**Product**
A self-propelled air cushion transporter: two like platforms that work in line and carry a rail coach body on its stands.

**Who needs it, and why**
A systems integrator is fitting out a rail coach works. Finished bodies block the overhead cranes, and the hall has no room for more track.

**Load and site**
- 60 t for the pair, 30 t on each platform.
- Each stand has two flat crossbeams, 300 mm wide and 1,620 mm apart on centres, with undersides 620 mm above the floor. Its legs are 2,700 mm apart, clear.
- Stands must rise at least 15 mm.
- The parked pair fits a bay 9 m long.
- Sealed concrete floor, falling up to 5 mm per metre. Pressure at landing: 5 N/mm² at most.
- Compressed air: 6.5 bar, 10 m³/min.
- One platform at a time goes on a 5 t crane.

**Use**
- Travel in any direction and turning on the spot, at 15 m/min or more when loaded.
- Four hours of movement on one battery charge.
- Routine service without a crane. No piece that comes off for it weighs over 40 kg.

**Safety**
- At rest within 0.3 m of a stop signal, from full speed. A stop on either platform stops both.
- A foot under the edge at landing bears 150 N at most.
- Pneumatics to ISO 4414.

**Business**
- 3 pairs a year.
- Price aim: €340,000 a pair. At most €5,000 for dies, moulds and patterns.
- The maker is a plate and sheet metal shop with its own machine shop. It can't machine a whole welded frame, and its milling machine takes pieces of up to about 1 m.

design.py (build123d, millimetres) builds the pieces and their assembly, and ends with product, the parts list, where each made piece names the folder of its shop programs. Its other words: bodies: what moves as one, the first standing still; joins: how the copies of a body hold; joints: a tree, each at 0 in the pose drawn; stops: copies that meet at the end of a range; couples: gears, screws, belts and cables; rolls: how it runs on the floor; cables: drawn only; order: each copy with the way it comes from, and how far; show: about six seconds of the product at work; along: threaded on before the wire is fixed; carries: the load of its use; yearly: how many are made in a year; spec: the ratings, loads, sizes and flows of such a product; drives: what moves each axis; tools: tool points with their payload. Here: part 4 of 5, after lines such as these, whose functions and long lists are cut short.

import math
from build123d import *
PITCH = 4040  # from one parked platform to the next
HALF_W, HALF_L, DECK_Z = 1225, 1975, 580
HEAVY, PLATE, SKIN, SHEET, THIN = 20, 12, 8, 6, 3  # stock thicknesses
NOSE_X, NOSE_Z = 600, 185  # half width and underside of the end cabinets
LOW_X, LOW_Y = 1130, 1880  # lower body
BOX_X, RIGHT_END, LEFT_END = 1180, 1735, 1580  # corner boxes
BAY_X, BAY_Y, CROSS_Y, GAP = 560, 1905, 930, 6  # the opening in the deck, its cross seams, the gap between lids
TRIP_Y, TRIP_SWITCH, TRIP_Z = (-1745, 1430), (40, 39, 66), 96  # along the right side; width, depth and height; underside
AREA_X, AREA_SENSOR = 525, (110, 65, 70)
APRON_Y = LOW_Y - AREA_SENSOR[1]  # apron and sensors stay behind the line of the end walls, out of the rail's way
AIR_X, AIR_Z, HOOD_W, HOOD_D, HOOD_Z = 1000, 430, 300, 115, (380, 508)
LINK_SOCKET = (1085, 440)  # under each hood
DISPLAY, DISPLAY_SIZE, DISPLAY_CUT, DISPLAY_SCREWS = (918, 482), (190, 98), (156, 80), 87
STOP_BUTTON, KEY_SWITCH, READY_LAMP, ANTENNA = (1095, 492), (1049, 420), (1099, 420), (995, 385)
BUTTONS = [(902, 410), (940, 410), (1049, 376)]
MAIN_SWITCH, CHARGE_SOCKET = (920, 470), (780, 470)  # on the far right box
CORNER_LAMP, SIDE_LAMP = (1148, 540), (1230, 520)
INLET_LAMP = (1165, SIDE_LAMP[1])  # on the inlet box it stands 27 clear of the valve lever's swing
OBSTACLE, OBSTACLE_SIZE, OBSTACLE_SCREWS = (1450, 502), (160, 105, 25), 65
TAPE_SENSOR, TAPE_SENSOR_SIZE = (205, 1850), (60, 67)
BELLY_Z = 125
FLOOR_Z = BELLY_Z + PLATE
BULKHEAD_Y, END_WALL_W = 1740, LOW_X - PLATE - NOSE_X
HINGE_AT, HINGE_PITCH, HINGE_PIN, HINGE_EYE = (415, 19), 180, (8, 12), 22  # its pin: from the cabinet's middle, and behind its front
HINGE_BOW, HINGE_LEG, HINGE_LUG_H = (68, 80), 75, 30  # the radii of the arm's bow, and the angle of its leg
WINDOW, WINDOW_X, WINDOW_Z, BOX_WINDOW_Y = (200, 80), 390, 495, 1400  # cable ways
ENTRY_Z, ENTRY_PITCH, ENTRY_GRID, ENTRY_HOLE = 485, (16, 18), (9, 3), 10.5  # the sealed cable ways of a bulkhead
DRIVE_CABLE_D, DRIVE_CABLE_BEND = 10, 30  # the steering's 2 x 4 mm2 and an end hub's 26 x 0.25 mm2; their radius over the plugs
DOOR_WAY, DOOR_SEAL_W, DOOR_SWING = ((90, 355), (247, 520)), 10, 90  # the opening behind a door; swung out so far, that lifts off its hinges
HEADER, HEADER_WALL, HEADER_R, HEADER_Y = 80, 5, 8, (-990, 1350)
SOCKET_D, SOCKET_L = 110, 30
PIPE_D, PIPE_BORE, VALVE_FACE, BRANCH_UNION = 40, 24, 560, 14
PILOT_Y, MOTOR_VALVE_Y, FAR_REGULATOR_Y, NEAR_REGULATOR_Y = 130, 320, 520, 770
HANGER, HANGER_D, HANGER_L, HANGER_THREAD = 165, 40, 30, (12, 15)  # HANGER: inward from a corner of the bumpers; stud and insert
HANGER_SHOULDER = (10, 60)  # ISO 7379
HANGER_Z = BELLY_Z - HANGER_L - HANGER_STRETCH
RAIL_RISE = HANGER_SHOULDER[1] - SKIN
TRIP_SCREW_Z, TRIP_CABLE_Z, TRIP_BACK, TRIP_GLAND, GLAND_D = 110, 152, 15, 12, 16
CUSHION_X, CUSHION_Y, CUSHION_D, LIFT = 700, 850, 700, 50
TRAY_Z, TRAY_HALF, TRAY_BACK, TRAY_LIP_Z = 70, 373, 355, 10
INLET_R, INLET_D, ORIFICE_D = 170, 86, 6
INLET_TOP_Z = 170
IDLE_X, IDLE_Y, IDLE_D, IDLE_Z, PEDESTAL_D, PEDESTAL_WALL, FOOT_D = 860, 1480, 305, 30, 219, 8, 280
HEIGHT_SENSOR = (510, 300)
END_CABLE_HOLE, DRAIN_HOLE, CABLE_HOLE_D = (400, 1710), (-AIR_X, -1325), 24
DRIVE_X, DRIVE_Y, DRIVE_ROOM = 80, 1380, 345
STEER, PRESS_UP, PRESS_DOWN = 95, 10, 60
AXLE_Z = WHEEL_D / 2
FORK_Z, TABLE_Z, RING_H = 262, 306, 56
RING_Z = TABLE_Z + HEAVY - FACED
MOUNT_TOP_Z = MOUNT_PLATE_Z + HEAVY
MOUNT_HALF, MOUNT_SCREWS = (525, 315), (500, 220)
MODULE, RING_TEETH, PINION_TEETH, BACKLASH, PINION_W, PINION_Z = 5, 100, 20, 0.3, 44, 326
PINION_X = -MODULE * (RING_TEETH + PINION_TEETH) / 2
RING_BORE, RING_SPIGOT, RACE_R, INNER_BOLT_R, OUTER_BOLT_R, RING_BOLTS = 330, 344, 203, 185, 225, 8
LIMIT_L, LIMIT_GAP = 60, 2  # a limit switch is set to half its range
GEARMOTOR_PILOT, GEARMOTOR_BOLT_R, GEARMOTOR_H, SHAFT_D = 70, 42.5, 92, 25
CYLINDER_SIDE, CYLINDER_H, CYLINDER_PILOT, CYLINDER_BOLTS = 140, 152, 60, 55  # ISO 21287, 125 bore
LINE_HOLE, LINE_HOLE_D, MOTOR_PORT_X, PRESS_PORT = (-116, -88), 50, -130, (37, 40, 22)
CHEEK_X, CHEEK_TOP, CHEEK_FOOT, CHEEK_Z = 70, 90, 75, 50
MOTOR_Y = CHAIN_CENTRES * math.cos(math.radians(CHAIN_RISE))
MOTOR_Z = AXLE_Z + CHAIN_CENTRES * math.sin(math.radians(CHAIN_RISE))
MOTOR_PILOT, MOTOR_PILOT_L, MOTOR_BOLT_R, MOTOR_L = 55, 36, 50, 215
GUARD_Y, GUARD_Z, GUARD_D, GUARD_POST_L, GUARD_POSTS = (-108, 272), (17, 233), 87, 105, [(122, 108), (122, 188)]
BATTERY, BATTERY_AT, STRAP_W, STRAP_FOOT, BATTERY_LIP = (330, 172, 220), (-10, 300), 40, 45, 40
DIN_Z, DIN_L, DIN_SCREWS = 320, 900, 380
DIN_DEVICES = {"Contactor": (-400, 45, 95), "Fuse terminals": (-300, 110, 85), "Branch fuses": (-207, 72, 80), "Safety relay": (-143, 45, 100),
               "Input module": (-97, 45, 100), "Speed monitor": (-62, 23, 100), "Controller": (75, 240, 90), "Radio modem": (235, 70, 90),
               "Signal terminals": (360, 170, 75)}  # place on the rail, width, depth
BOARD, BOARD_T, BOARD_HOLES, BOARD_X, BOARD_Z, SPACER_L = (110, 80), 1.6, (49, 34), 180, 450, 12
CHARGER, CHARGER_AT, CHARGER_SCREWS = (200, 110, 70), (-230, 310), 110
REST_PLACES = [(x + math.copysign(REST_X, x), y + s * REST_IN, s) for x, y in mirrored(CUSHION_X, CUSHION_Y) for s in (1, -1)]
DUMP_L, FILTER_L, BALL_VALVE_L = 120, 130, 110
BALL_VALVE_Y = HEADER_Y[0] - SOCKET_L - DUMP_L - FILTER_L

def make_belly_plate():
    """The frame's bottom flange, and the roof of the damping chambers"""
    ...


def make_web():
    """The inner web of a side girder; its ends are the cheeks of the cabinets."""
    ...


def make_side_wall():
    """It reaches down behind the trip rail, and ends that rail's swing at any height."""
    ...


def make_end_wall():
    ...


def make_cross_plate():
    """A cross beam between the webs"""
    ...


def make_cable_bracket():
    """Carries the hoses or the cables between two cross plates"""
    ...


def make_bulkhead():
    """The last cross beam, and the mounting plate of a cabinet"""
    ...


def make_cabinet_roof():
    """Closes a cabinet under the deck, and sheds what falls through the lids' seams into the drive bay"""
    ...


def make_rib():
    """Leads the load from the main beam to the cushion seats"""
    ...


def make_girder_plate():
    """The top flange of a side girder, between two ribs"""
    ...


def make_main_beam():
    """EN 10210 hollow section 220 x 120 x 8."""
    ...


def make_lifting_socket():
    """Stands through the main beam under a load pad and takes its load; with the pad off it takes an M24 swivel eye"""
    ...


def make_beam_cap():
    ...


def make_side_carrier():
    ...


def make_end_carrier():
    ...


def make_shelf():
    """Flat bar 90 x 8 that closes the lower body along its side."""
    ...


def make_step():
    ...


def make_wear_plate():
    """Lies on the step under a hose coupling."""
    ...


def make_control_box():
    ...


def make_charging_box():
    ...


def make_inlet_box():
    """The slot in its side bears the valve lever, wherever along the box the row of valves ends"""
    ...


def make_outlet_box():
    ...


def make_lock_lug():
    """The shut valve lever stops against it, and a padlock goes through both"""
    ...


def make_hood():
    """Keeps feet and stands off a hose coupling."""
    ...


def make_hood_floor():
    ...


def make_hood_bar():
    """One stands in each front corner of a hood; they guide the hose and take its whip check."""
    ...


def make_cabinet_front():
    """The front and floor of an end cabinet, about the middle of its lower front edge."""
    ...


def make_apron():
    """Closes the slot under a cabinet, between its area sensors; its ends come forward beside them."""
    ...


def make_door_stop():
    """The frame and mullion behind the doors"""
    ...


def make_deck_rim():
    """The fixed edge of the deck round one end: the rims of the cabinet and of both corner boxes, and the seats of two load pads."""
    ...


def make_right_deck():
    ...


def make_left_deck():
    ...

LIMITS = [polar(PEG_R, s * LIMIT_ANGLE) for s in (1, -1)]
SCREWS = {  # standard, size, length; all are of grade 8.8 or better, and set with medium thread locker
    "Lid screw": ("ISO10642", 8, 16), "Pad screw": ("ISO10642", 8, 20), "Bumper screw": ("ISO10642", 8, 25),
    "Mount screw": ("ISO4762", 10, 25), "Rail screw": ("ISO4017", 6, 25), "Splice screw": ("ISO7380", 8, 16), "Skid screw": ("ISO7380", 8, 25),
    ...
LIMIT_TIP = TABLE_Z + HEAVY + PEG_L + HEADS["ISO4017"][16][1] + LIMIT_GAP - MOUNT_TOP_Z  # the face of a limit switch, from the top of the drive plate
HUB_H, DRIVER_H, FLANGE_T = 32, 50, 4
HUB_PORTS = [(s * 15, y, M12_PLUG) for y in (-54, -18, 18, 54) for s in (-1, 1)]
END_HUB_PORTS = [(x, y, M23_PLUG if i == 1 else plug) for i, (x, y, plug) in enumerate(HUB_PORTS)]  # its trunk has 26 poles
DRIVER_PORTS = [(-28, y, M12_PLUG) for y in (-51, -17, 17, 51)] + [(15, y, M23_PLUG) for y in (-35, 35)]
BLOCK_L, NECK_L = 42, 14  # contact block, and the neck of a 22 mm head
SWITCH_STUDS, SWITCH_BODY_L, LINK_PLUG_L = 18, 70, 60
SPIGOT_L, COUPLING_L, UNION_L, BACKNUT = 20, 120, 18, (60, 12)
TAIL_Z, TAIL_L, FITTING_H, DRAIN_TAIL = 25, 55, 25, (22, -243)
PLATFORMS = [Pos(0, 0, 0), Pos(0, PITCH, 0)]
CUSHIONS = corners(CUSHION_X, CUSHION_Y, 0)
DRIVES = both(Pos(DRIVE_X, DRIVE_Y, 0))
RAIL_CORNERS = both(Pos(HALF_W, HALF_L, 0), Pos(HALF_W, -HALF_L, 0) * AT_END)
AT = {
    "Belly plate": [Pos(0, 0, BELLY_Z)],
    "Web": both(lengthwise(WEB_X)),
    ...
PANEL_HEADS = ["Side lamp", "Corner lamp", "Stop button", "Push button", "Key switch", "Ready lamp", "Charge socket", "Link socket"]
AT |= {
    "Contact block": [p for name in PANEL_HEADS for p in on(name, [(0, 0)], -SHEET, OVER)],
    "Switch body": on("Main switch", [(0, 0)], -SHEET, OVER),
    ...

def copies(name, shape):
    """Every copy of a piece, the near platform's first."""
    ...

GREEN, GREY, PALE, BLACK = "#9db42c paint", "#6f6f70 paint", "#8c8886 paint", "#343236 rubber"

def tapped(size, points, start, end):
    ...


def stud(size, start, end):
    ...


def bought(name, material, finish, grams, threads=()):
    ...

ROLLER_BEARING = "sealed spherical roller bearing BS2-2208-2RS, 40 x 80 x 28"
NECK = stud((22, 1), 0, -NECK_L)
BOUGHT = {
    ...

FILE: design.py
    "Bearing cup": bought(ROLLER_BEARING, "steel", "steel", 230),
    "Bearing cone": bought(ROLLER_BEARING, "steel", "steel", 300),
    "Wheel": bought("drive wheel 250 x 100, polyurethane on a steel centre, bore 42 H7 with two keyways", "steel", "#a8642a plastic", 13500),
    "Wheel key": bought("parallel key DIN 6885 A 12x8x90", "steel", "steel", 66),
    "Sprocket key": bought("parallel key DIN 6885 A 10x8x70", "steel", "steel", 43),
    "Wheel sprocket": bought("sprocket 12B-1, 30 teeth, long hub, bore 38 H7 with two keyways", "steel", "blackened steel", 5100),
    "Motor sprocket": bought("sprocket 12B-1, 15 teeth, long hub, bore 32 H7 with keyway", "steel", "blackened steel", 1750),
    "Chain": bought("roller chain ISO 606 12B-1, 44 links", "steel", "steel", 1000),
    "Guard post": bought("hexagon spacer M8 x 105, male and female", "steel", "zinc steel", 120, stud(8, 0, -16) + tapped(8, [(0, 0)], GUARD_POST_L, GUARD_POST_L - 16)),
    "Battery": bought("sealed lead-acid battery 12 V 100 Ah with 60 A terminal fuse and terminal covers", "ABS", "#3a3d42 plastic", 31000),
    "Charger": bought("battery charger 48 V DC in, 24 V 12 A out", "aluminium", "aluminium", 1800),
    "DIN rail": bought("top hat rail EN 60715 35 x 7.5, 900 long", "steel", "zinc steel", 300),
    "Fuse terminals": bought("fuse terminal block 24 V, 12 ways, with rail clip", "PA6", "#9a9a9a plastic", 400),
    "Branch fuses": bought("four-way fuse holder 10 x 38, 1P+N, with 0 V links and DC fuses, 2 x 25 A and 2 x 6 A, 24 V, with rail clip", "PA6", "#9a9a9a plastic", 260),
    "Safety relay": bought("base unit of a modular two-channel safety controller 24 V, 16 inputs, 8 outputs, with rail clip", "PA6", "#e0c020 plastic", 250),
    "Input module": bought("expansion module of that safety controller 24 V, 32 inputs, with rail clip", "PA6", "#e0c020 plastic", 220),
    "Speed monitor": bought("speed monitor module of that safety controller 24 V, for two sin/cos encoders, with rail clip", "PA6", "#e0c020 plastic", 130),
    "Contactor": bought("DC contactor 24 V 60 A with rail clip", "PA6", "#55585c plastic", 500),
    "Controller": bought("PLC 24 V with analogue and CAN modules, with rail clip", "PC-ABS", "#55585c plastic", 1200),
    "Radio modem": bought("radio modem and safety remote control receiver 24 V, two stop contacts, with rail clip", "PC-ABS", "#2d5fa0 plastic", 400),
    "Signal terminals": bought("double-deck terminal block 24 V, 96 ways, with rail clip", "PA6", "#9a9a9a plastic", 500),
    "Board spacer": bought("hexagon spacer M4 x 12, male and female", "brass", "brass", 4, stud(4, 0, -8) + tapped(4, [(0, 0)], SPACER_L, SPACER_L - 8)),
    "Height sensor": bought("ultrasonic height sensor M18, 24 V", "brass", "chrome", 70, stud((18, 1), 0, -35)),
    "Trip switch": bought("inductive safety switch 40 x 39 x 66, all-steel case and face, range 4 mm, two outputs, 24 V", "steel", "blackened steel", 300),
    "Area sensor": bought("safety radar area sensor 110 x 65 x 70, two fields, 24 V 3 W", "PC", "black plastic", 500,
                          tapped(10, [(AREA_SENSOR[1] / 2, 0)], AREA_SENSOR[2], AREA_SENSOR[2] - 24)),
    "Tape sensor": bought("optical guide tape sensor M24, 24 V", "PBT-GF30", "#b0aa70 plastic", 250, stud((24, 1.5), 0, 30)),
    "Obstacle sensor": bought("infrared safety obstacle sensor, three zones, 24 V", "PC", "#38343a plastic", 500),
    "Side lamp": bought("flashing signal lamp 22 mm, 24 V 1 W", "PC", "#4a4030 plastic", 20, NECK),
    "Corner lamp": bought("LED marker lamp, 24 V 1 W", "PC", "#38342c plastic", 40, NECK),
    "Display": bought("operator display 24 V 5 W, 190 x 98", "PC-ABS", "#2c2e38 plastic", 500),
    "Stop button": bought("emergency stop button 22 mm, latching", "PA6", "#d8401c plastic", 50, NECK),
    "Push button": bought("push button 22 mm", "PA6", "black plastic", 20, NECK),
    "Key switch": bought("key switch 22 mm", "PA6", "black plastic", 50, NECK),
    "Ready lamp": bought("signal lamp 22 mm, 24 V 0.5 W", "PC", "#2a8a30 plastic", 20, NECK),
    "Main switch": bought("knob of a battery isolator switch, 22 mm", "PA6", "#c0281e plastic", 120, NECK),
    "Switch body": bought("battery isolator switch 100 A with two M8 studs", "PA6", "#55585c plastic", 250, tapped((22, 1), [(0, 0)], 0, NECK_L - SHEET + 2)),
    "Link socket": bought("socket and plug 22 mm for the stop link, 8 poles, 24 V", "PA6", "black plastic", 70, NECK),
    "Charge socket": bought("charging socket 22 mm, 48 V DC 10 A, with cap", "PA6", "black plastic", 60, NECK),
    "Contact block": bought("contact and terminal block with ring nut, 22 mm", "PA6", "#55585c plastic", 35, tapped((22, 1), [(0, 0)], 0, NECK_L - SHEET + 2)),
    "Antenna": bought("quarter-wave stub antenna 433 MHz on angled foot M16", "steel", "blackened steel", 130, stud((16, 1.5), 0, -16)),
}


# ---------------------------------------------------------------- bodies, joins, joints and order of one platform
UP, DOWN = (0, 0, 1), (0, 0, -1)
ENDS = ("far", "near")
MOVING = {  # the bodies of a drive unit, with the copies of one unit that each takes
    "pinion": {"Steering shaft": None, "Pinion": None, "End washer": [0], "Shaft screw": [0]},
    "turntable": {"Toothed ring": None, "Turntable": None, "Guide bush": None, "Bush screw": None, "Press cylinder": None, "Cylinder screw": None,
                  "Line guide": None, "Compression limiter": None, "Guide screw": None, "Stop sleeve": [0], "Peg screw": [0],
                  "Ring screw": range(RING_BOLTS, 2 * RING_BOLTS)},
    "fork": {"Fork plate": None, "Motor cheek": None, "Plain cheek": None, "Guide post": None, "Press piston": None, "Rod screw": None,
             "Post washer": None, "Post screw": None, "Bearing housing": None, "Housing screw": None, "Bearing cup": None,
             "Air motor": None, "Motor screw": None, "Wheel encoder": None, "Encoder screw": [2, 3], "Chain": None,
             "Motor washer": None, "Jack lug": None, "Jack screw": None, "Jack nut": None, "Guard post": None, "Chain guard": None, "Guard screw": None},
    "wheel": {"Axle": None, "Wheel": None, "Wheel key": None, "Sprocket key": None, "Inner spacer": None, "Outer spacer": None,
              "Bearing cone": None, "Wheel sprocket": None, "End washer": [1], "Shaft screw": [1]},
    "motor shaft": {"Motor shaft": None, "Motor sprocket": None, "End washer": [2], "Shaft screw": [2]},
}
TRIP_RING = ["Side rail", "Second side rail", "End rail", "Middle rail", "Rail corner", "Corner plate", "Hanger plate", "Splice", "Splice screw",
             "Target bridge", "Rail screw", "Rail washer", "Rail nut"]
REMOTE_PARTS = ["Transmitter-1", "Transmitter console-1"]  # one serves the pair


def named(u, name, which=None):
    """The names of a piece's copies in platform u."""
    count = len(AT[name])
    return [f"{name}-{u * count + i + 1}" for i in (range(count) if which is None else which)]


def half(name, k, which=None):
    """The numbers of a piece's copies in the first or second half of a platform, or in that drive unit."""
    count = len(AT[name]) // 2
    return [k * count + i for i in (range(count) if which is None else which)]


def turned(place, way):
    return [round(v, 3) + 0 for v in (place * Pos(*way)).position - place.position]


def put(u, name, way=UP, travel=700, which=None, own=False, then=()):
    """Steps that bring copies in from way, which is the piece's own direction if own; then: further moves on the way out."""
    ways = {}
    for i in range(len(AT[name])) if which is None else which:
        ways.setdefault(tuple(turned(AT[name][i], way)) if own else way, []).append(i)
    return [{"put": named(u, name, group), **({"path": [[v * travel for v in w], *map(list, then)]} if then else {"from": list(w), "travel": travel})}
            for w, group in ways.items()]


def screw_in(u, name, which=None, then=()):
    return put(u, name, UP, SCREWS[name][2] + 5, which, own=True, then=then)


def inside(u, name, travel, dx=0, dy=0, which=None):
    """Steps for copies that come down through an opening, move outward by dx and dy, and go home along their own axis."""
    steps = []
    for i in range(len(AT[name])) if which is None else which:
        x, y, _ = AT[name][i].position
        steps += put(u, name, UP, travel, [i], True, [(-math.copysign(dx, x), -math.copysign(dy, y), 0), (0, 0, 600)])
    return steps


def first(u, name, which=None):
    return [{"put": named(u, name, which)}]


def built_aside(name, steps, way, travel=700):
    return [{"group": name, "steps": steps}, {"put": ["@" + name], "from": list(way), "travel": travel}]


def joins(u):
    """All welds are MAG fillets or butts, TIG on the rail, made before painting; those inside the girders are made and inspected through the webs' hand holes."""
    out = []

    def join(a, b, how="weld", to=None):
        left, right = named(u, a), named(u, b)
        for i, copy in enumerate(left):
            for j in (to[i] if to else [i * len(right) // len(left)]):
                out.append([copy, right[j], how])

    two = [[0, 1]] * 5
    for name in ("Web", "Side wall", "End wall", "Cross plate", "Bulkhead", "Rib", "Chamber ring", "Seat ring", "Inlet pipe", "Pedestal", "Battery tray"):
        join(name, "Belly plate")
    for name in ("Cross plate", "Bulkhead", "Cabinet front", "Cabinet roof"):
        join(name, "Web", to=two)
    for a, b in (("Rib", "Web"), ("Rib", "Side wall"), ("Rib", "Main beam"), ("Side carrier", "Side wall"), ("End carrier", "End wall"),
                 ("Shelf", "Side carrier"), ("Shelf", "Side wall"), ("Rib", "Shelf"), ("Main beam", "Shelf"), ("Beam cap", "Main beam"), ("Lifting socket", "Main beam"),
                 ("Step", "Web"), ("Step", "Side carrier"),
                 ("Long ledge", "Web"), ("Bearer", "Web"), ("Pedestal foot", "Pedestal"), ("Header socket", "Air header"),
                 ("Branch pipe", "Air header"), ("Door stop", "Cabinet front"), ("Long box ledge", "Deck rim"), ("Short box ledge", "Deck rim"),
                 ("Girder plate", "Web"), ("Girder plate", "Main beam"), ("Hinge lug", "Cabinet front"),
                 ("Cable bracket", "Web"), ("Chamber floor", "Chamber ring"), ("Chamber floor", "Inlet pipe"), ("Apron", "Cabinet front"),
                 ("Lock lug", "Inlet box"), ("Hood floor", "Hood"), ("Hood bar", "Hood"), ("Hood bar", "Hood floor"),
                 ("Hinge arm", "Door"), ("Corner plate", "Rail corner"), ("Hanger plate", "Rail corner"), ("Rail corner", "End rail"),
                 ("Second side rail", "Side rail"), ("Motor cheek", "Fork plate"), ("Plain cheek", "Fork plate"), ("Jack lug", "Motor cheek")):
        join(a, b)
    for name in ("Bulkhead", "Cabinet front"):
        join("Cabinet roof", name, to=[[1], [0]])
    join("Rail corner", "Splice", to=[[0], [2], [4], [6]])
    join("End rail", "Splice", to=[[1], [3], [5], [7]])
    join("Side rail", "Target bridge", to=[[0], [2]])
    join("Second side rail", "Target bridge", to=[[1], [3]])
    join("End lid", "Lap strip", to=[[0], [], [1], []])
    join("Middle lid", "Lap strip", to=[[], range(2, 6), []])
    join("End wall", "Side wall", to=[[0], [1], [1], [0]])
    join("End wall", "Web", to=[[0], [1], [1], [0]])
    join("Cross ledge", "Long ledge", to=two)
    join("Cross plate", "Cross ledge", to=[[3], [0], [1]])
    join("Girder plate", "Rib", to=[[1, 2], [0, 1], [4, 5], [3, 4]])
    join("Air header", "Rib", to=[[3, 4, 5]])
    join("Wear plate", "Step", to=[[3], [2]])
    for k, (box, end) in enumerate((("Charging box", 0), ("Control box", 1), ("Inlet box", 1), ("Outlet box", 0))):
        join(box, "Step", to=[[k]])
        join(box, "Web", to=[[k // 2]])
        join(box, "Deck rim", to=[[end]])
    for name in ("Hood", "Hood floor"):
        join("Inlet box", name, to=[[0]])
        join("Outlet box", name, to=[[1]])
    for name in ("Web", "Main beam", "Long ledge"):
        join("Deck rim", name, to=two)
    join("Deck rim", "Cabinet front", to=[[1], [0]])
    join("Deck rim", "Cross ledge", to=[[2], [4]])
    for k, name in enumerate(("Long box ledge", "Short box ledge")):
        join(name, "Web", to=[[k], [k]])
    for name in ("Side bumper", "End bumper"):
        join(name, f"{name} bar", "snap")
    join("End bumper", "Side bumper", "glue", to=[[0], [1], [1], [0]])
    join("Hatch gasket", "Cabinet roof", "glue")
    join("Door gasket", "Door stop", "glue")
    join("Inlet seal", "Inlet pipe", "glue")
    join("Strap pad", "Battery strap", "glue")
    for hub, shaft in (("Bearing cone", "Axle"), ("Wheel", "Axle"), ("Wheel sprocket", "Axle"), ("Motor sprocket", "Motor shaft"), ("Rest dowel", "Rest")):
        join(hub, shaft, "press")
    join("Cable entry", "Bulkhead", "snap")
    join("Round grommet", "Belly plate", "snap")
    for name in DIN_DEVICES:
        join(name, "DIN rail", "snap")
    hosts = [copy for name in ("Web", "Cross plate") for copy in named(u, name) for _ in (0, 1)] + named(u, "Cable bracket")
    return out + [[grommet, host, "snap"] for grommet, host in zip(named(u, "Grommet"), hosts)]


def frame_order(u):
    """The weldment, from the belly plate up."""
    sideways, lift_out = (1, 0, 0), [(0, 0, 500)]
    steps = first(u, "Belly plate")
    for name in ("Inlet pipe", "Chamber ring", "Chamber floor", "Seat ring", "Pedestal", "Pedestal foot"):
        steps += put(u, name, DOWN, 200)
    steps += put(u, "Web") + put(u, "Side wall", UP, 200, own=True) + put(u, "End wall", UP, 200, own=True)
    steps += put(u, "Cross plate") + put(u, "Bulkhead") + put(u, "Rib") + put(u, "Bearer") + put(u, "Cable bracket") + put(u, "Battery tray")
    steps += put(u, "Air header", (0, 1, 0), 3100) + put(u, "Header socket") + put(u, "Branch pipe", sideways, 440, then=lift_out)
    for k in (0, 1):
        stop = first(u, "Cabinet front", [k]) + put(u, "Door stop", DOWN, 300, [k], own=True) + put(u, "Hinge lug", (0, 1, 0), 300, half("Hinge lug", k), own=True)
        steps += built_aside(f"cabinet {u + 1}.{k + 1}", stop, UP)
    steps += put(u, "Cabinet roof") + put(u, "Apron", DOWN, 200)
    steps += put(u, "Side carrier") + put(u, "End carrier") + put(u, "Shelf") + put(u, "Step") + put(u, "Wear plate")
    for k in (0, 1):
        beam = first(u, "Main beam", [k]) + put(u, "Beam cap", UP, 50, half("Beam cap", k), own=True) + put(u, "Lifting socket", UP, 250, half("Lifting socket", k))
        steps += built_aside(f"beam {u + 1}.{k + 1}", beam, UP)
    for name in ("Girder plate", "Control box", "Charging box", "Inlet box", "Outlet box", "Lock lug", "Hood floor", "Hood bar", "Hood", "Long ledge", "Cross ledge"):
        steps += put(u, name)
    for k in (0, 1):
        rim = first(u, "Deck rim", [k]) + put(u, "Long box ledge", DOWN, 50, [k]) + put(u, "Short box ledge", DOWN, 50, [k])
        steps += built_aside(f"deck rim {u + 1}.{k + 1}", rim, UP, 200)
    return steps


def drive_order(u, k):
    """A drive unit on the bench."""
    tag, axle = f"{u + 1} {ENDS[k]}", turned(DRIVES[k], (1, 0, 0))
    back = [-v for v in axle]

    def take(name, way=UP, travel=300, which=None, own=False):
        return put(u, name, tuple(way), travel, half(name, k, which), own)

    def screws(name, which=None):
        return screw_in(u, name, half(name, k, which))

    def start(name, which=None):
        return first(u, name, half(name, k, which))

    def unit(a, b, way, which=None):
        return [{"put": named(u, a, half(a, k, which)) + named(u, b, half(b, k, which)), "from": list(way), "travel": 300}]

    def washer(*which):
        return take("End washer", UP, 40, which, own=True) + screws("Shaft screw", which)

    steps = start("Drive plate") + unit("Steering gearmotor", "Steering shaft", UP) + screws("Gearmotor screw")
    steps += take("Pinion", DOWN) + washer(0) + unit("Inner ring", "Toothed ring", DOWN) + screws("Ring screw", range(RING_BOLTS))
    steps += take("Stop sleeve", DOWN, which=[1, 2]) + screws("Peg screw", [1, 2])
    table = start("Turntable") + take("Guide bush", DOWN) + screws("Bush screw") + unit("Press cylinder", "Press piston", UP) + screws("Cylinder screw")
    table += take("Stop sleeve", which=[0]) + screws("Peg screw", [0]) + take("Line guide") + take("Compression limiter") + screws("Guide screw")
    steps += built_aside(f"turntable {tag}", table, DOWN, 300) + screws("Ring screw", range(RING_BOLTS, 2 * RING_BOLTS))
    fork = start("Fork plate") + take("Motor cheek", DOWN) + take("Plain cheek", DOWN) + take("Guide post")
    fork += take("Post washer", DOWN, 40) + screws("Post screw") + take("Jack lug", axle)
    fork += built_aside(f"jack {tag}", start("Jack screw") + take("Jack nut", DOWN, 60, own=True), turned(DRIVES[k], (0, -1, 0)), 60)
    steps += built_aside(f"fork {tag}", fork, DOWN, 300) + screws("Rod screw") + take("Wheel", DOWN)
    steps += built_aside(f"axle {tag}", start("Axle") + take("Wheel key", UP, 30, own=True), back, 600) + take("Inner spacer", axle)
    for i, way in enumerate((axle, back)):
        housing = start("Bearing housing", [i]) + unit("Bearing cup", "Bearing cone", [-v for v in way], [i])
        steps += built_aside(f"housing {tag} {i + 1}", housing, way, 300)
    steps += screws("Housing screw") + unit("Air motor", "Motor shaft", back) + take("Motor washer", axle) + screws("Motor screw")
    steps += take("Outer spacer", axle) + take("Sprocket key", UP, 30, own=True) + take("Wheel sprocket", axle) + take("Motor sprocket", axle) + washer(1, 2)
    steps += [{"put": named(u, "Chain", [k]), "in_place": "opened"}]
    steps += take("Guard post", axle) + take("Chain guard", axle) + screws("Guard screw") + take("Pinion guard", DOWN, 80) + screws("Cover screw")
    steps += take("Wheel encoder", back) + take("Steering encoder") + screws("Encoder screw")
    return steps + take("Limit switch") + take("Steering driver") + take("End hub") + screws("Box screw")


def platform_order(u):
    lift_out = [(0, 0, 500)]
    steps = frame_order(u)
    steps += put(u, "Inlet seal", DOWN, 200)
    for i in range(len(REST_PLACES)):
        rest = first(u, "Rest", [i]) + put(u, "Rest dowel", UP, 50, [2 * i, 2 * i + 1]) + put(u, "Rest shim", UP, 50, [i])
        rest += put(u, "Skid", DOWN, 50, [i]) + screw_in(u, "Skid screw", [2 * i, 2 * i + 1])
        steps += built_aside(f"rest {u + 1}.{i + 1}", rest, DOWN, 200)
    steps += screw_in(u, "Rest screw") + put(u, "Idle cushion", DOWN, 100)
    steps += inside(u, "Hose fitting", 20, dy=60) + inside(u, "Exhaust valve", 20, dx=80) + put(u, "Height sensor") + put(u, "Round grommet", UP, 30)
    for name in ("Grommet", "Cable entry"):
        steps += put(u, name, DOWN, 80, own=True, then=lift_out)
    steps += put(u, "Shim", UP, 20)
    for k in (0, 1):
        steps += built_aside(f"drive {u + 1} {ENDS[k]}", drive_order(u, k), UP)
    steps += screw_in(u, "Drive screw")
    for i, place in enumerate(CUSHIONS):
        cushion = [{"put": named(u, "Cushion backing", [i]) + named(u, "Cushion diaphragm", [i])}] + put(u, "O-ring", UP, 20, [i]) + put(u, "Tray", UP, 100, [i])
        cushion += screw_in(u, "Cushion screw", range(3 * i, 3 * i + 3)) + put(u, "Clamp disc", DOWN, 50, [i]) + screw_in(u, "Disc screw", [i])
        steps += built_aside(f"cushion {u + 1}.{i + 1}", cushion, turned(place, (1, 0, 0)), 950)
    steps += put(u, "Tray bolt", UP, 30, own=True)

    for name in PANEL_HEADS + ["Main switch", "Display", "Antenna", "Obstacle sensor", "Vent"]:
        steps += put(u, name, UP, 250, own=True)
    for name in ("Antenna nut", "Switch body", "Contact block"):
        steps += inside(u, name, 90, dx=80)
    for name in ("Trip switch", "Area sensor"):
        steps += put(u, name, (1, 0, 0), 200, own=True)
    steps += screw_in(u, "Mount screw", range(4)) + inside(u, "Mount screw", 30, 100, 50, range(4, 8))
    steps += screw_in(u, "Front screw") + put(u, "Tape sensor", DOWN, 200) + put(u, "Blank plug", DOWN, 200)
    for name in ("Regulator", "Motor valve", "Pilot block"):
        steps += put(u, name, (1, 0, 0), 60, then=lift_out)
    for name, travel in (("Dump valve", 200), ("Air filter", 60), ("Ball valve", 30)):
        steps += put(u, name, (0, -1, 0), travel, then=lift_out)
    steps += put(u, "Valve lever", (-1, 0, 0), 200) + put(u, "Lever screw", UP, 200) + put(u, "Backnut", UP, 100, [1, 3], True, lift_out)
    for k, (end, parts) in enumerate(((-1, pair(u, 0, "Hose coupling", "Hose socket")), (1, named(u, "Outlet coupling")))):
        coupling = [{"put": parts}] + put(u, "Backnut", DOWN, 260, [2 * k], own=True)
        steps += built_aside(f"coupling {u + 1}.{k + 1}", coupling, (0, end, 0), 650)

    steps += put(u, "Battery", which=[0]) + put(u, "Battery", which=[1])
    steps += built_aside(f"strap {u + 1}", first(u, "Battery strap") + put(u, "Strap pad", DOWN, 300), UP) + screw_in(u, "Strap screw")
    steps += put(u, "Middle hub") + screw_in(u, "Hub screw")
    for names, travel in ((["DIN rail", "Charger"], 10), (["Cabinet screw"], 30), (DIN_DEVICES, 5), (["Board spacer", "Valve amplifier"], 15)):
        steps += [step for name in names for step in put(u, name, UP, travel, own=True, then=lift_out)]
    steps += screw_in(u, "Board screw") + put(u, "Hatch gasket", UP, 200) + put(u, "Hatch", UP, 200) + screw_in(u, "Hatch screw")

    for name in ("Bumper bush", "Side bumper bar", "End bumper bar"):
        steps += put(u, name, UP, 60, own=True)
    steps += screw_in(u, "Bumper screw") + put(u, "End bumper", (1, 0, 0), 200, own=True) + put(u, "Rail hanger", DOWN, 120)
    for i in range(len(RAIL_CORNERS)):
        corner = first(u, "Rail corner", [i]) + put(u, "End rail", UP, 150, [i]) + put(u, "Hanger plate", DOWN, 50, [i]) + put(u, "Splice", UP, 100, [2 * i, 2 * i + 1], own=True)
        corner += put(u, "Corner plate", DOWN, 50, [2 * i]) + put(u, "Corner plate", UP, 50, [2 * i + 1])
        steps += built_aside(f"rail corner {u + 1}.{i + 1}", corner, DOWN, 150)
    for k, side in enumerate((1, -1)):
        rails = first(u, "Side rail", [k]) + put(u, "Second side rail", UP, 150, [k])
        rails += put(u, "Target bridge", UP, 100, half("Target bridge", k))
        for i in half("Target bridge", k):
            target = first(u, "Rail screw", [i]) + put(u, "Rail nut", UP, 30, [2 * i]) + put(u, "Rail washer", UP, 30, [2 * i])
            rails += built_aside(f"target {u + 1}.{i + 1}", target, DOWN, 200) + put(u, "Rail washer", UP, 30, [2 * i + 1]) + put(u, "Rail nut", UP, 30, [2 * i + 1])
        steps += built_aside(f"rail {u + 1}.{k + 1}", rails, (side, 0, 0), 200)
    steps += put(u, "Hanger screw", DOWN, 100) + put(u, "Middle rail", (1, 0, 0), 200, own=True) + screw_in(u, "Splice screw")

    for i, (end, side) in enumerate(((-1, 1), (-1, -1), (1, -1), (1, 1))):
        name, pivot = f"door {u + 1}.{i + 1}", [side * HINGE_AT[0], end * (HALF_L - HINGE_AT[1]) + u * PITCH, 0]
        steps += put(u, "Door gasket", (0, end, 0), 100, [i])
        steps += [{"group": name, "steps": first(u, "Door", [i]) + put(u, "Hinge arm", (0, -end, 0), 30, [2 * i, 2 * i + 1])},
                  {"put": ["@" + name], "turn": {"at": pivot, "axis": UP, "angle": -DOOR_SWING * end * side},
                   "path": [[0, 0, HINGE_PIN[1] + 2], [0, -SKIN * end, 0], [-side * HINGE_BOW[1], 0, 0], [0, 100 * end, 0]]}]
    steps += put(u, "Door lock", UP, 30, own=True)
    for name, i, strips in (("End lid", 0, [0]), ("End lid", 2, [1]), ("Middle lid", 1, range(2, 6))):
        steps += built_aside(f"{name.lower()} {u + 1}.{i + 1}", first(u, name, [i]) + put(u, "Lap strip", DOWN, 30, strips), UP, 200)
    steps += put(u, "End lid", UP, 200, [1, 3]) + put(u, "Middle lid", UP, 200, [0, 2])
    for name in ("Long box lid", "Short box lid", "Right deck", "Left deck", "Load pad"):
        steps += put(u, name, UP, 200)
    return steps + screw_in(u, "Lid screw") + screw_in(u, "Pad screw")


def flat_order(steps):
    """Lifts the groups out of the steps that use them, so that each is built before it is wanted."""
    groups = [g for step in steps if "group" in step for g in (*flat_order(step["steps"])[0], {**step, "steps": flat_order(step["steps"])[1]})]
    return groups, [step for step in steps if "group" not in step]


def whole_order():
    """Both platforms; last the side bumpers are clipped on and their mitres bonded."""
    steps = [{"group": f"platform {u + 1}", "steps": platform_order(u)} for u in (0, 1)]
    last = [step for u in (0, 1) for step in put(u, "Side bumper", (1, 0, 0), 200, own=True)] + [{"put": REMOTE_PARTS, "from": UP, "travel": 300}]
    return flat_order(steps)[0] + [{"put": ["@platform 1"]}, {"put": ["@platform 2"], "from": [0, 1, 0], "travel": 500}] + last


DRIVE_UNITS = [(u, k, f"{u + 1} {ENDS[k]}") for u in (0, 1) for k in (0, 1)]


def bodies():
    moving = {f"{body} {tag}": [c for name, which in members.items() for c in named(u, name, half(name, k, which))]
              for u, k, tag in DRIVE_UNITS for body, members in MOVING.items()}
    moving |= {f"rail {u + 1}": [c for name in TRIP_RING for c in named(u, name)] for u in (0, 1)}
    floor = named(0, "Cushion diaphragm") + named(1, "Cushion diaphragm")
    taken = set(floor).union(*moving.values())
    near, far = [[c for name in AT for c in named(u, name) if c not in taken] for u in (0, 1)]
    return {"diaphragms": floor, "frame 1": near, "frame 2": far + REMOTE_PARTS, **moving}


def in_drive(u, k, point):
    return [round(v, 2) for v in (PLATFORMS[u] * DRIVES[k] * Pos(*point)).position]

def joints():
    out = [{"name": f"lift {u + 1}", "type": "slide", "on": "diaphragms", "moves": f"frame {u + 1}",
            "at": [CUSHION_X, CUSHION_Y + u * PITCH, TRAY_Z / 2], "axis": UP, "range": [0, LIFT]} for u in (0, 1)]
    out += [{"name": f"rail {u + 1}", "type": "slide", "on": f"frame {u + 1}", "moves": f"rail {u + 1}",
             "at": [HALF_W - HANGER, HALF_L - HANGER + u * PITCH, HANGER_Z - HANGER_SHOULDER[1]], "axis": UP, "range": [0, RAIL_RISE],
             "holds_by": "load"} for u in (0, 1)]
    for u, k, tag in DRIVE_UNITS:
        for name, kind, on_body, moves, point, axis, extra in (
                ("steering", "hinge", f"frame {u + 1}", "turntable", (0, 0, RING_Z + RING_H / 2), UP, {"range": [-STEER, STEER]}),
                ("press", "slide", f"turntable {tag}", "fork", (0, 0, TABLE_Z), DOWN, {"range": [-PRESS_UP, PRESS_DOWN]}),
                ("wheel", "hinge", f"fork {tag}", "wheel", (0, 0, AXLE_Z), (1, 0, 0), {}),
                ("pinion", "hinge", f"frame {u + 1}", "pinion", (PINION_X, 0, MOUNT_TOP_Z), UP, {}),
                ("motor shaft", "hinge", f"fork {tag}", "motor shaft", (CHEEK_X, MOTOR_Y, MOTOR_Z), (1, 0, 0), {})):
            out.append({"name": f"{name} {tag}", "type": kind, "on": on_body, "moves": f"{moves} {tag}", "at": in_drive(u, k, point), "axis": axis, **extra})
    return out


def pair(u, k, a, b):
    return named(u, a, [k]) + named(u, b, [k])


def couples():
    return [couple for u, k, tag in DRIVE_UNITS for couple in (
        {"follows": f"pinion {tag}", "drive": f"steering {tag}", "ratio": -RING_TEETH / PINION_TEETH, "between": pair(u, k, "Pinion", "Toothed ring")},
        {"follows": f"motor shaft {tag}", "drive": f"wheel {tag}", "between": pair(u, k, "Motor sprocket", "Wheel sprocket"), "belt": named(u, "Chain", [k])[0]})]


def drives():
    # Lift: four like cushions of 0.30 m2, rated at 3 bar and 4 at peak; one of them is named for the four
    out = [{"joint": f"lift {u + 1}", "by": pair(u, 0, "Cushion backing", "Cushion diaphragm"), "rated": 360000, "peak": 480000, "speed": 5} for u in (0, 1)]
    for u, k, tag in DRIVE_UNITS:
        out += [
            # 1 N m x 100 x 0.45 (worm) x 5 x 0.95; the worm locks itself.
            {"joint": f"steering {tag}", "by": pair(u, k, "Steering gearmotor", "Steering shaft"), "rated": 210, "peak": 400, "speed": 22},
            # 123 cm2 at 6 and at 6.5 bar, less seal friction.
            {"joint": f"press {tag}", "by": pair(u, k, "Press cylinder", "Press piston"), "rated": 7000, "peak": 7600, "speed": 50},
            # 5 N m x 50 x 2 x 0.87 (gears and chain) x 0.8 (pressure lost in the hoses) at 25 rpm, which is 20 m/min; 26 m/min when empty.
            {"joint": f"wheel {tag}", "by": pair(u, k, "Air motor", "Motor shaft"), "rated": 340, "peak": 520, "speed": 199}]
    return out


def pose(lift, steer):
    return {**{f"lift {u + 1}": lift for u in (0, 1)}, **{f"press {tag}": lift for _, _, tag in DRIVE_UNITS}, **{f"steering {tag}": steer for _, _, tag in DRIVE_UNITS}}


# ---------------------------------------------------------------- hoses and cables
AIR, PILOT, POWER, SIGNAL = "black rubber", "#2d6fc0 plastic", "#d06a18 plastic", "#707070 plastic"
VALVE_X = 95 - VALVE_FACE  # where the valves' plugs end
PLUG_Z, HOSE_Z, OVER_Z = AIR_Z + 75, 480, 545
LOW, MID, HIGH = (ENTRY_Z + k * ENTRY_PITCH[1] for k in (-1, 0, 1))  # the three rows of cables
CABINET_Y, DIN_TOP, DIN_FOOT = -BULKHEAD_Y - 60, DIN_Z + 50, DIN_Z - 50
BOARD_FACE = -BULKHEAD_Y - SPACER_L - BOARD_T - 6
TERMINAL_Z = FLOOR_Z + THIN + BATTERY[2] + 15
# The lines to a swivelling drive lie loose in an S from the cross plate to the line guide, which holds them on the steering axis.
# They are over 900 long at the far drive and 790 at the near one; at full lock their tightest bend has a radius of 80 or more.
LOOP_Y, LOOP_REACH, LOOP_R, LOOP_RISE = CROSS_Y + 20, 340, (105, 70), 20
MOTOR_LANE, PRESS_LANE = -385, -360
PRESS_LINES, MOTOR_LINES, ENCODER_LINE = (494, 503), (515, 530), 541  # their heights in the guide
ENCODER_CROSS_Y = 110  # where an encoder's cable crosses from the hoses' side to the cables'
# Under the turntable they hang in a loose bow, 370 long, of which the fork takes 340 at the end of its stroke.
MOTOR_RISERS, ENCODER_RISER, BOW = [(-112, -76), (-112, -98)], (-130, -82), (-200, 20)


def rounded(u, body, corners_, radius):
    """Points and directions along straight runs that meet in bends of that radius, or of a corner's own, its fourth number."""
    points = [Vector(*p[:3]) + Vector(0, u * PITCH, 0) for p in corners_]
    ways = [(b - a).normalized() for a, b in zip(points, points[1:])]
    stations = [(points[0], ways[0])]
    for corner, given, before, after in zip(points[1:], corners_[1:], ways, ways[1:]):
        r, angle = (*given, radius)[3], math.radians(before.get_angle(after)) / 2
        reach = r * math.tan(angle)
        crown = [(corner + (after - before).normalized() * r * (1 / math.cos(angle) - 1), (before + after).normalized())] if reach > 1.2 * r else []
        stations += [(corner - before * reach, before), *crown, (corner + after * reach, after)] if reach > 0.5 else []
    stations.append((points[-1], ways[-1]))
    return [[body, [round(v, 1) for v in p], [round(v, 3) + 0 for v in way]] for p, way in stations]


def cable(u, d, finish, fixed, *moving):
    """A run on the frame; moving: the (body, run) pairs that it goes on to, each after a free loop."""
    return {"d": d, "finish": finish, "through": [station for run in ((f"frame {u + 1}", fixed), *moving) for station in rounded(u, *run, 3.3 * d)]}


def of_drive(k, *points):
    return [in_drive(0, k, p) for p in points]


def socket(name, k, port, height):
    """The point at that height over a plug of a hub or driver, and the plug."""
    top, ports = {"Steering driver": (DRIVER_H, DRIVER_PORTS), "End hub": (HUB_H, END_HUB_PORTS), "Middle hub": (HUB_H, HUB_PORTS)}[name]
    x, y, (_, plug_h) = ports[port]
    x, y, z = (AT[name][k] * Pos(x, y, top + plug_h)).position
    return [(x, y, height), (x, y, z)]


def lane(i):
    return WINDOW_X + ENTRY_PITCH[0] * (i - ENTRY_GRID[0] // 2)


def slack_loop(k, x, z):
    """From the lane at x through a cross plate and round the S, toward a line guide that is at z."""
    s = 1 - 2 * k
    bend, back = Vector(x, s * (LOOP_Y + LOOP_REACH), z - LOOP_RISE), Vector(in_drive(0, k, (0, -LOOP_REACH, z)))
    belly = bend + (back - bend) * 0.72
    return [(*bend, LOOP_R[k]), (*belly, LOOP_R[k]), tuple(belly + Vector(30, 0, 0))]


def swivelled(u, k, z, over, riser, *on_fork):
    """From the steering axis round the cylinder and down through the turntable; then by the bow to the fork."""
    tag, (x, y) = f"{u + 1} {ENDS[k]}", riser
    return [(f"turntable {tag}", of_drive(k, (0, 0, z), (0, over, z), (x, over, z), (x, y, z), (x, y, TABLE_Z))), (f"fork {tag}", of_drive(k, *on_fork))]


def hoses(u):
    out = []
    for k, s in enumerate((1, -1)):
        tail_x, tail_z = CUSHION_X - INLET_R - TAIL_L, INLET_TOP_Z + TAIL_Z
        for y, side, (a, b) in ((NEAR_REGULATOR_Y, -1, (-295, -295)), (FAR_REGULATOR_Y, 1, (-200, 200))):
            out.append(cable(u, 28, AIR, [(115 - VALVE_FACE, s * y, AIR_Z), (a, s * y, AIR_Z), (b, s * CUSHION_Y, tail_z), (side * tail_x, s * CUSHION_Y, tail_z)]))
        for j, (z, riser) in enumerate(zip(MOTOR_LINES, MOTOR_RISERS)):
            y, port = MOTOR_VALVE_Y + 20 - 40 * j, MOTOR_Z + 15 - 30 * j
            fixed = [(110 - VALVE_FACE, s * y, AIR_Z), (MOTOR_LANE, s * y, AIR_Z), (MOTOR_LANE, s * (y + 140 - 80 * j), z - LOOP_RISE), *slack_loop(k, MOTOR_LANE, z)]
            bow = [(*BOW, port), (BOW[0], BOW[1] + 25, port), (MOTOR_PORT_X, MOTOR_Y - 80, port), (MOTOR_PORT_X, MOTOR_Y - 48, port)]
            out.append(cable(u, 14, PILOT, fixed, *swivelled(u, k, z, 60, riser, *bow)))
        for j, z in enumerate(PRESS_LINES):
            y, (port_x, port_y, port_z) = PILOT_Y + 45 - 30 * j, PRESS_PORT
            fixed = [(105 - VALVE_FACE, s * y, AIR_Z), (PRESS_LANE, s * y, AIR_Z), (PRESS_LANE, s * (y + 90 - 30 * j), z - LOOP_RISE), *slack_loop(k, PRESS_LANE, z)]
            turning = of_drive(k, (0, 0, z), (0, port_y, z), (port_x * (1 - 2 * j), port_y, RING_Z + CYLINDER_H + port_z))
            out.append(cable(u, 8, PILOT, fixed, (f"turntable {u + 1} {ENDS[k]}", turning)))
        for dy, x, side in ((-15, -410, -1), (-45, 470, 1)):
            y, slot = s * (PILOT_Y + dy), s * (BOX_WINDOW_Y - 55)
            out.append(cable(u, 10, PILOT, [(105 - VALVE_FACE, y, AIR_Z), (x, y, AIR_Z), (x, y + s * 100, HOSE_Z), (x, s * 1000, HOSE_Z),
                                            (side * 520, s * 1120, HOSE_Z), (side * 520, slot, HOSE_Z), (side * 720, slot, HOSE_Z),
                                            (side * IDLE_X, s * IDLE_Y, 280), (side * IDLE_X, s * IDLE_Y, FLOOR_Z + FITTING_H)]))
    drain_y, drain_z = BALL_VALVE_Y + FILTER_L / 2 - DRAIN_TAIL[0], AIR_Z + DRAIN_TAIL[1]
    return out + [cable(u, 8, PILOT, [(-AIR_X, drain_y, drain_z), (*DRAIN_HOLE, drain_z), (*DRAIN_HOLE, BELLY_Z - 25)])]


def to_device(name, dx, x, z):
    """From a cable way of the near bulkhead to the top of a device on the rail; each row drops in a plane of its own."""
    at, y = DIN_DEVICES[name][0] + dx, CABINET_Y + (HIGH - z) / 2
    return [(x, y, z), (at, y, z), (at, y, DIN_TOP)]


def to_terminals(x, z):
    """Straight down from a lane onto the signal terminals."""
    y = CABINET_Y + 10 + (HIGH - z) / 2
    return [(x, y, z), (x, y, DIN_TOP)]


def drive_wiring(u, k):
    """What plugs into the steering driver and the hub of one drive unit."""
    s = 1 - 2 * k

    def driver(port, height):
        return socket("Steering driver", k, port, height)

    def hub(port, height):
        return socket("End hub", k, port, height)

    motor_top, encoder_z, limit_top = MOUNT_TOP_Z + GEARMOTOR_H + 4, MOUNT_TOP_Z + GEARMOTOR_H + 26, MOUNT_TOP_Z + LIMIT_TIP + LIMIT_L
    out = [cable(u, DRIVE_CABLE_D, POWER, of_drive(k, (PINION_X - 50, 230, motor_top), (PINION_X - 50, 230, 540), (220, 230, 540)) + driver(5, 540)),
           cable(u, 6, SIGNAL, of_drive(k, (PINION_X, 42, encoder_z), (PINION_X, 205, encoder_z), (220, 205, encoder_z)) + driver(2, encoder_z)),
           cable(u, 5, SIGNAL, of_drive(k, (*LIMITS[0], limit_top), (*LIMITS[0], MID), (20, 215, MID), (220, 215, MID)) + driver(3, MID)),
           cable(u, 5, SIGNAL, of_drive(k, (*LIMITS[1], limit_top), (*LIMITS[1], 455), (220, LIMITS[1][1], 455), (220, 0, 455), (220, 79, MID)) + driver(0, MID))]

    # The corner boxes, trip switches and area sensors of this end; side 1 is the hub's side.
    for side, obstacle_port, trip_port, area_port, trip_y in ((1, 0, 2, 3, TRIP_Y[1]), (-1, 6, 4, 5, -TRIP_Y[0])):
        x, (y, z) = s * side, OBSTACLE
        gland, (high, low) = (x * (BOX_X - 20), s * y, z), hub(obstacle_port, 518)
        out.append(cable(u, 6, SIGNAL, [gland, (x * 525, s * y, z), (x * 525, *high[1:]), high, low]))
        lamp_x, (lamp_y, lamp_z) = x * (BOX_X - SHEET - BLOCK_L), INLET_LAMP if x == s == -1 else SIDE_LAMP
        out.append(cable(u, 5, SIGNAL, [(lamp_x, s * lamp_y, lamp_z), (x * 1100, s * lamp_y, lamp_z), (x * 1100, s * (y - 6), z), (gland[0], s * (y - 6), z)]))
        slot, (high, low) = s * TRIP_Y[1], hub(trip_port, 528)
        floor = [(x * (LOW_X - 2 * PLATE), s * trip_y, TRIP_CABLE_Z), (x * 680, s * trip_y, TRIP_CABLE_Z)] + [(x * 680, slot, TRIP_CABLE_Z)] * (side == -1)
        out.append(cable(u, 5, SIGNAL, [*floor, (x * 680, slot, 528), (x * 545, slot, 528), (x * 545, *high[1:]), high, low]))
        hole, gland_z, run_z, (high, low) = (x * END_CABLE_HOLE[0], s * END_CABLE_HOLE[1]), NOSE_Z - AREA_SENSOR[2] / 2, 420, hub(area_port, 465)
        out.append(cable(u, 5, SIGNAL, [(x * AREA_X, s * (APRON_Y - 2 * PLATE), gland_z), (x * AREA_X, s * 1765, gland_z), (x * AREA_X, s * 1765, 95), (*hole, 95),
                                        (*hole, run_z), (high[0], hole[1], run_z), (high[0], hole[1], high[2]), high, low]))
    lamp_y, gland = s * (LEFT_END - SHEET - BLOCK_L), (20 - BOX_X, s * (OBSTACLE[0] + 6), OBSTACLE[1])
    out.append(cable(u, 5, SIGNAL, [(-CORNER_LAMP[0], lamp_y, CORNER_LAMP[1]), (-CORNER_LAMP[0], lamp_y - s * 25, CORNER_LAMP[1]),
                                    (-1100, gland[1] + s * 45, 520), (-1100, *gland[1:]), gland]))

    # To the control cabinet: the far unit along the right lanes, the near one straight through the bulkhead.
    for box, port, d, finish, lanes, device, dx in ((driver, 4, DRIVE_CABLE_D, POWER, (6, 8), "Branch fuses", -9), (driver, 1, 6, SIGNAL, (4, 1), "Controller", -90),
                                                    (hub, 1, DRIVE_CABLE_D, SIGNAL, (2, 0), "Signal terminals", -50)):
        x, (high, low) = s * lane(lanes[k]), box(port, HIGH)
        jog = high[1] - (0 if abs(x - high[0]) > 35 else 55)
        end = to_terminals(x, HIGH) if box is hub and k == 0 else to_device(device, dx - 18 * k, x, HIGH)
        bend = [DRIVE_CABLE_BEND] if d == DRIVE_CABLE_D else []
        out.append(cable(u, d, finish, [low, (*high, *bend), (x, jog, HIGH, *bend), *end]))
    tape, edge_y = (-TAPE_SENSOR[0], s * TAPE_SENSOR[1]), s * (DRIVE_Y + MOUNT_HALF[1])
    if k == 0:
        return out + [cable(u, 6, SIGNAL, [(*tape, NOSE_Z + 30), (*tape, MID), (-lane(0), tape[1], MID), (-lane(0), edge_y, MID), (100, edge_y, MID), *hub(7, MID)])]
    valve_y, z, foot = HEADER_Y[0] - SOCKET_L - DUMP_L / 2, (MID + HIGH) / 2, (DIN_DEVICES["Controller"][0] - 100, CABINET_Y - 10)
    return out + [cable(u, 6, SIGNAL, [(*tape, NOSE_Z + 30), (*tape, DIN_FOOT - 30), (*foot, DIN_FOOT - 30), (*foot, DIN_FOOT)]),
                  cable(u, 6, SIGNAL, [(45 - AIR_X, valve_y, AIR_Z + 70), (-800, valve_y, AIR_Z + 70), (-800, -BOX_WINDOW_Y, z), (-500, -BOX_WINDOW_Y, z),
                                       (-500, edge_y, z), (-210, edge_y, z), *hub(7, z)])]


def middle_wiring(u, k):
    """What plugs into one hub of the middle bay, and the screened cable from that half's wheel encoder to the speed monitor."""
    s, out = 1 - 2 * k, []

    def hub(port, height):
        """The plugs are counted from the middle of the platform."""
        return socket("Middle hub", k, port if k == 0 else 6 - port + 2 * (port % 2), height)

    for i, y in enumerate((PILOT_Y, MOTOR_VALVE_Y, FAR_REGULATOR_Y, NEAR_REGULATOR_Y)):
        x, (high, low) = -260 + 20 * i, hub(2 * i, OVER_Z)
        out.append(cable(u, 6, SIGNAL, [(VALVE_X, s * y, PLUG_Z), (VALVE_X + 25, s * y, PLUG_Z), (VALVE_X + 75, s * y, OVER_Z), (x, s * y, OVER_Z), (x + 150, high[1], OVER_Z), high, low]))
    x, y = HEIGHT_SENSOR
    out.append(cable(u, 5, SIGNAL, [(x, s * y, FLOOR_Z + 40), (x, s * y, 240), *hub(7, 240)]))
    out.append(cable(u, 5, SIGNAL, [(-x, s * y, FLOOR_Z + 40), (-x, s * y, 230), (-260, s * y, 230), (-260, s * y, 400), (300, s * y, 400), *hub(5, 400)]))
    z, tail, bow_z = ENCODER_LINE - LOOP_RISE, CHEEK_X - MOTOR_L - 26, MOTOR_Z + 65
    x, y = lane(3 + 2 * k), s * ENCODER_CROSS_Y
    fixed = [*reversed(to_device("Speed monitor", 5 * s, x, HIGH)), (x, y - 90, HIGH), (x, y - 40, z), (x, y, z), (MOTOR_LANE, y, z), *slack_loop(k, MOTOR_LANE, ENCODER_LINE)]
    bow = [(BOW[0] - 15, BOW[1], bow_z), (BOW[0] - 15, BOW[1] + 25, bow_z), (tail, MOTOR_Y, bow_z), (tail, MOTOR_Y, MOTOR_Z + 42)]
    out.append(cable(u, 6, SIGNAL, fixed, *swivelled(u, k, ENCODER_LINE, 70, ENCODER_RISER, *bow)))
    x, (high, low) = lane(1 - k), hub(1, LOW)
    return out + [cable(u, 8, SIGNAL, [low, high, (x, high[1], LOW), *to_terminals(x, LOW)])]


def from_box(s, at, slot, x, z, depth=SHEET + BLOCK_L):
    """From the back of what sits in the front of a corner box, through the web, to the lane at x."""
    back = (RIGHT_END if at[0] > 0 else LEFT_END) - depth
    return [(at[0], s * back, at[1]), (at[0], s * (back - 30), at[1]), (at[0], s * (slot + 60), z), (at[0], s * slot, z), (x, s * slot, z)]


def wiring(u):
    out = [line for k in (0, 1) for line in drive_wiring(u, k) + middle_wiring(u, k)]
    (x, y), (length, w, _) = BATTERY_AT, BATTERY
    plus, minus = [(x + s * w / 2, y + length / 2 - 30) for s in (1, -1)]
    link = [(x + s * w / 2, y - length / 2 + 30) for s in (1, -1)]
    switch_in, switch_out = [from_box(1, (MAIN_SWITCH[0] + s * SWITCH_STUDS, MAIN_SWITCH[1]), slot, lane(i), MID, SHEET + SWITCH_BODY_L) for i, s, slot in ((0, -1, 1390), (1, 1, 1375))]
    out += [cable(u, 8, POWER, [(*link[0], TERMINAL_Z), (*link[0], 410), (*link[1], 410), (*link[1], TERMINAL_Z)]),
            cable(u, 8, POWER, switch_in + [(lane(0), plus[1], MID), (*plus, MID), (*plus, TERMINAL_Z)]),
            cable(u, 8, POWER, switch_out + to_device("Fuse terminals", 40, lane(1), MID)),
            cable(u, 8, POWER, [(*minus, TERMINAL_Z), (*minus, MID), (minus[0] + 60, minus[1] - 60, MID), (lane(0), minus[1] - 60, MID), *to_device("Fuse terminals", 20, lane(0), MID)]),
            cable(u, 5, SIGNAL, from_box(1, STOP_BUTTON, 1360, lane(8), MID) + [(lane(8), 1200, HIGH)] + to_device("Safety relay", 15, lane(8), HIGH))]
    charger_x, charger_y, charger_top = -CHARGER_AT[0], BULKHEAD_Y + 30, CHARGER_AT[1] + CHARGER[1] / 2
    out.append(cable(u, 7, POWER, from_box(1, CHARGE_SOCKET, 1410, lane(8), MID) + [(lane(8), charger_y, MID), (charger_x + 60, charger_y, MID), (charger_x + 60, charger_y, charger_top)]))
    for i, (x, y) in enumerate((minus, plus)):
        at, turn_y = (charger_x - 30 * i, charger_y + 15 * (i + 1)), y + 110 - 40 * i
        out.append(cable(u, 8, POWER, [(*at, charger_top), (*at, LOW), (lane(i), at[1], LOW), (lane(i), turn_y, LOW), (x, turn_y, LOW), (x, y + 9, LOW), (x, y + 9, TERMINAL_Z)]))

    # The stop link, from both sockets to the safety relay.
    for s, slot, z, dx in ((1, BOX_WINDOW_Y, LOW, -15), (-1, BOX_WINDOW_Y - 20, MID, -5)):
        out.append(cable(u, 6, SIGNAL, from_box(s, (-LINK_SOCKET[0], LINK_SOCKET[1]), slot, -lane(8), z) + to_device("Safety relay", dx, -lane(8), z)))

    # The control panel.
    block_l = SHEET + BLOCK_L
    for z, row in ((MID, ((STOP_BUTTON, block_l, "Safety relay", 5), (KEY_SWITCH, block_l, "Input module", 10), (ANTENNA, 16, "Radio modem", 0), (DISPLAY, 45, "Controller", -40))),
                   (LOW, ((READY_LAMP, block_l, "Controller", 0), (BUTTONS[2], block_l, "Input module", -10),
                          (BUTTONS[1], block_l, "Controller", 30), (BUTTONS[0], block_l, "Controller", 45)))):
        for j, (at, depth, device, dx) in enumerate(row):
            out.append(cable(u, 5, SIGNAL, from_box(-1, at, 1362 + 14 * j, lane(5 + j), z, depth) + to_device(device, dx, lane(5 + j), z)))

    # Inside the cabinet, under the rail and up to the amplifiers.
    for i, a, da, b, db, d, finish in (
            (-1, "Fuse terminals", 12, "Radio modem", 25, 4, POWER), (0, "Fuse terminals", 0, "Branch fuses", -27, 7, POWER),
            (0, "Signal terminals", -20, "Input module", 0, 8, SIGNAL), (0, "Fuse terminals", -30, "Contactor", 15, 7, POWER),
            (1, "Signal terminals", -40, "Safety relay", 10, 5, SIGNAL), (2, "Contactor", -15, "Branch fuses", 0, 7, POWER),
            (2, "Signal terminals", -60, "Controller", 80, 7, SIGNAL), (2, "Safety relay", 15, "Input module", -3, 4, SIGNAL),
            (3, "Fuse terminals", 45, "Safety relay", -15, 4, POWER), (3, "Input module", 3, "Speed monitor", 0, 4, SIGNAL),
            (3, "Controller", 100, "Radio modem", 10, 5, SIGNAL), (4, "Safety relay", -5, "Contactor", 0, 4, SIGNAL),
            (5, "Fuse terminals", 25, "Controller", -100, 5, POWER), (6, "Safety relay", 0, "Controller", -80, 4, SIGNAL),
            (7, "Radio modem", -15, "Safety relay", 15, 4, SIGNAL)):
        xa, xb, y, z = DIN_DEVICES[a][0] + da, DIN_DEVICES[b][0] + db, CABINET_Y + 4 + 6.5 * i, DIN_FOOT - 30
        out.append(cable(u, d, finish, [(xa, y, DIN_FOOT), (xa, y, z), (xb, y, z), (xb, y, DIN_FOOT)]))
    for s in (1, -1):
        x, z = DIN_DEVICES["Signal terminals"][0] - 70 - 5 * s, 526 - 5 * s
        out.append(cable(u, 7, SIGNAL, [(x, BOARD_FACE, DIN_TOP), (x, BOARD_FACE, z), (s * BOARD_X, BOARD_FACE, z), (s * BOARD_X, BOARD_FACE, BOARD_Z + BOARD[1] / 2)]))
        for name, dx, terminal, finish, z in (("Branch fuses", 18 - 9 * s, -32, POWER, 385), ("Controller", -20 + 30 * s, 16, SIGNAL, 394)):
            x, at = DIN_DEVICES[name][0] + dx, s * BOARD_X + terminal
            out.append(cable(u, 4, finish, [(x, BOARD_FACE, DIN_TOP), (x, BOARD_FACE, z), (at, BOARD_FACE, z), (at, BOARD_FACE, BOARD_Z - BOARD[1] / 2)]))
    return out


HOSE_D, LINK_BOW = 60, 100
HOSE_END = LEFT_END + COUPLING_L
HOSE_DROP = [(-790, -1965, 405), (-510, -2130, 200), (-260, -2210, 70)]
HOSE_LOOPS = [(-50, -2270, 30), (250, -2430, 30), (400, -2690, 30), (330, -2960, 30), (60, -3120, 30), (-300, -3070, 30), (-760, -2700, 30), (-1300, -2370, 30),
              (-1900, -2150, 30), (-2540, -1770, 30), (-3110, -1250, 30), (-3330, -760, 30), (-3060, -320, 30), (-2950, 150, 30), (-3380, 400, 30), (-3670, -180, 30),
              (-3280, -1000, 92), (-2750, -1620, 92), (-2330, -2480, 30), (-1870, -3090, 30), (-1400, -3410, 30), (-930, -3420, 30), (-660, -3170, 30), (-790, -2830, 30),
              (-1360, -2500, 30), (-2100, -2200, 30), (-2560, -1960, 92), (-3200, -1500, 30), (-3710, -1160, 30), (-4110, -780, 30), (-4100, 120, 30), (-3650, 620, 30),
              (-3600, 1000, 30), (-4140, 870, 30), (-4520, 270, 30), (-5100, 350, 30)]


def along_floor(points):
    """A smooth run through points, each with the direction from the one before it to the one after."""
    ways = [(Vector(*b) - Vector(*a)).normalized() for a, b in zip(points[:1] + points, points[1:] + points[-1:])]
    return [["diaphragms", list(p), [round(v, 3) for v in (Vector(w.X, w.Y, 0).normalized() if p[2] == HOSE_D / 2 else w)]] for p, w in zip(points, ways)]


SUPPLY_HOSE = {"d": HOSE_D, "finish": BLACK, "through": [["frame 1", [-AIR_X, -HOSE_END, AIR_Z], [0, -1, 0]], ["frame 1", list(HOSE_DROP[0]), [0.7, -0.6, -0.35]],
                                                         *along_floor(HOSE_DROP + HOSE_LOOPS)[1:]]}
# The short link of a parked pair, bowed for slack; under a coach one of the coach's length is coupled in its place
LINK_HOSE = {"d": HOSE_D, "finish": BLACK, "through": [["frame 1", [-AIR_X, HOSE_END, AIR_Z], [0, 1, 0]], ["frame 1", [LINK_BOW - AIR_X, PITCH / 2, AIR_Z], [0, 1, 0]],
                                                       ["frame 2", [-AIR_X, PITCH - HOSE_END, AIR_Z], [0, 1, 0]]]}
# The stop link lies beside it, and is changed with it
LINK_CABLE = {"d": 10, "finish": BLACK, "through": [[body, [bow - LINK_SOCKET[0], y, LINK_SOCKET[1]], [0, 1, 0]] for body, bow, y in (
    ("frame 1", 0, LEFT_END + LINK_PLUG_L), ("frame 1", LINK_BOW, PITCH / 2), ("frame 2", 0, PITCH - LEFT_END - LINK_PLUG_L))]}


if __name__ == "__main__":
    assembly = Compound(children=[
        *copies("Belly plate", make_belly_plate()),  # Belly plate
        *copies("Web", make_web()),  # Web
        *copies("Side wall", make_side_wall()),  # Side wall
        *copies("End wall", make_end_wall()),  # End wall
        *copies("Cross plate", make_cross_plate()),  # Cross plate
        *copies("Bulkhead", make_bulkhead()),  # Bulkhead
        *copies("Cable bracket", make_cable_bracket()),  # Cable bracket
        *copies("Cabinet roof", make_cabinet_roof()),  # Cabinet roof
        *copies("Rib", make_rib()),  # Rib
        *copies("Main beam", make_main_beam()),  # Main beam
        *copies("Beam cap", make_beam_cap()),  # Beam cap
        *copies("Lifting socket", make_lifting_socket()),  # Lifting socket
        *copies("Side carrier", make_side_carrier()),  # Side carrier
        *copies("End carrier", make_end_carrier()),  # End carrier
        *copies("Shelf", make_shelf()),  # Shelf
        *copies("Step", make_step()),  # Step
        *copies("Wear plate", make_wear_plate()),  # Wear plate
        *copies("Control box", make_control_box()),  # Control box
        *copies("Charging box", make_charging_box()),  # Charging box
        *copies("Inlet box", make_inlet_box()),  # Inlet box
        *copies("Outlet box", make_outlet_box()),  # Outlet box
        *copies("Lock lug", make_lock_lug()),  # Lock lug
        *copies("Hood", make_hood()),  # Hood
        *copies("Hood floor", make_hood_floor()),  # Hood floor
        *copies("Hood bar", make_hood_bar()),  # Hood bar
        *copies("Cabinet front", make_cabinet_front()),  # Cabinet front
        *copies("Apron", make_apron()),  # Apron
        *copies("Door stop", make_door_stop()),  # Door stop
        *copies("Girder plate", make_girder_plate()),  # Girder plate
        *copies("Deck rim", make_deck_rim()),  # Deck rim
        *copies("Right deck", make_right_deck()),  # Right deck
        *copies("Left deck", make_left_deck()),  # Left deck
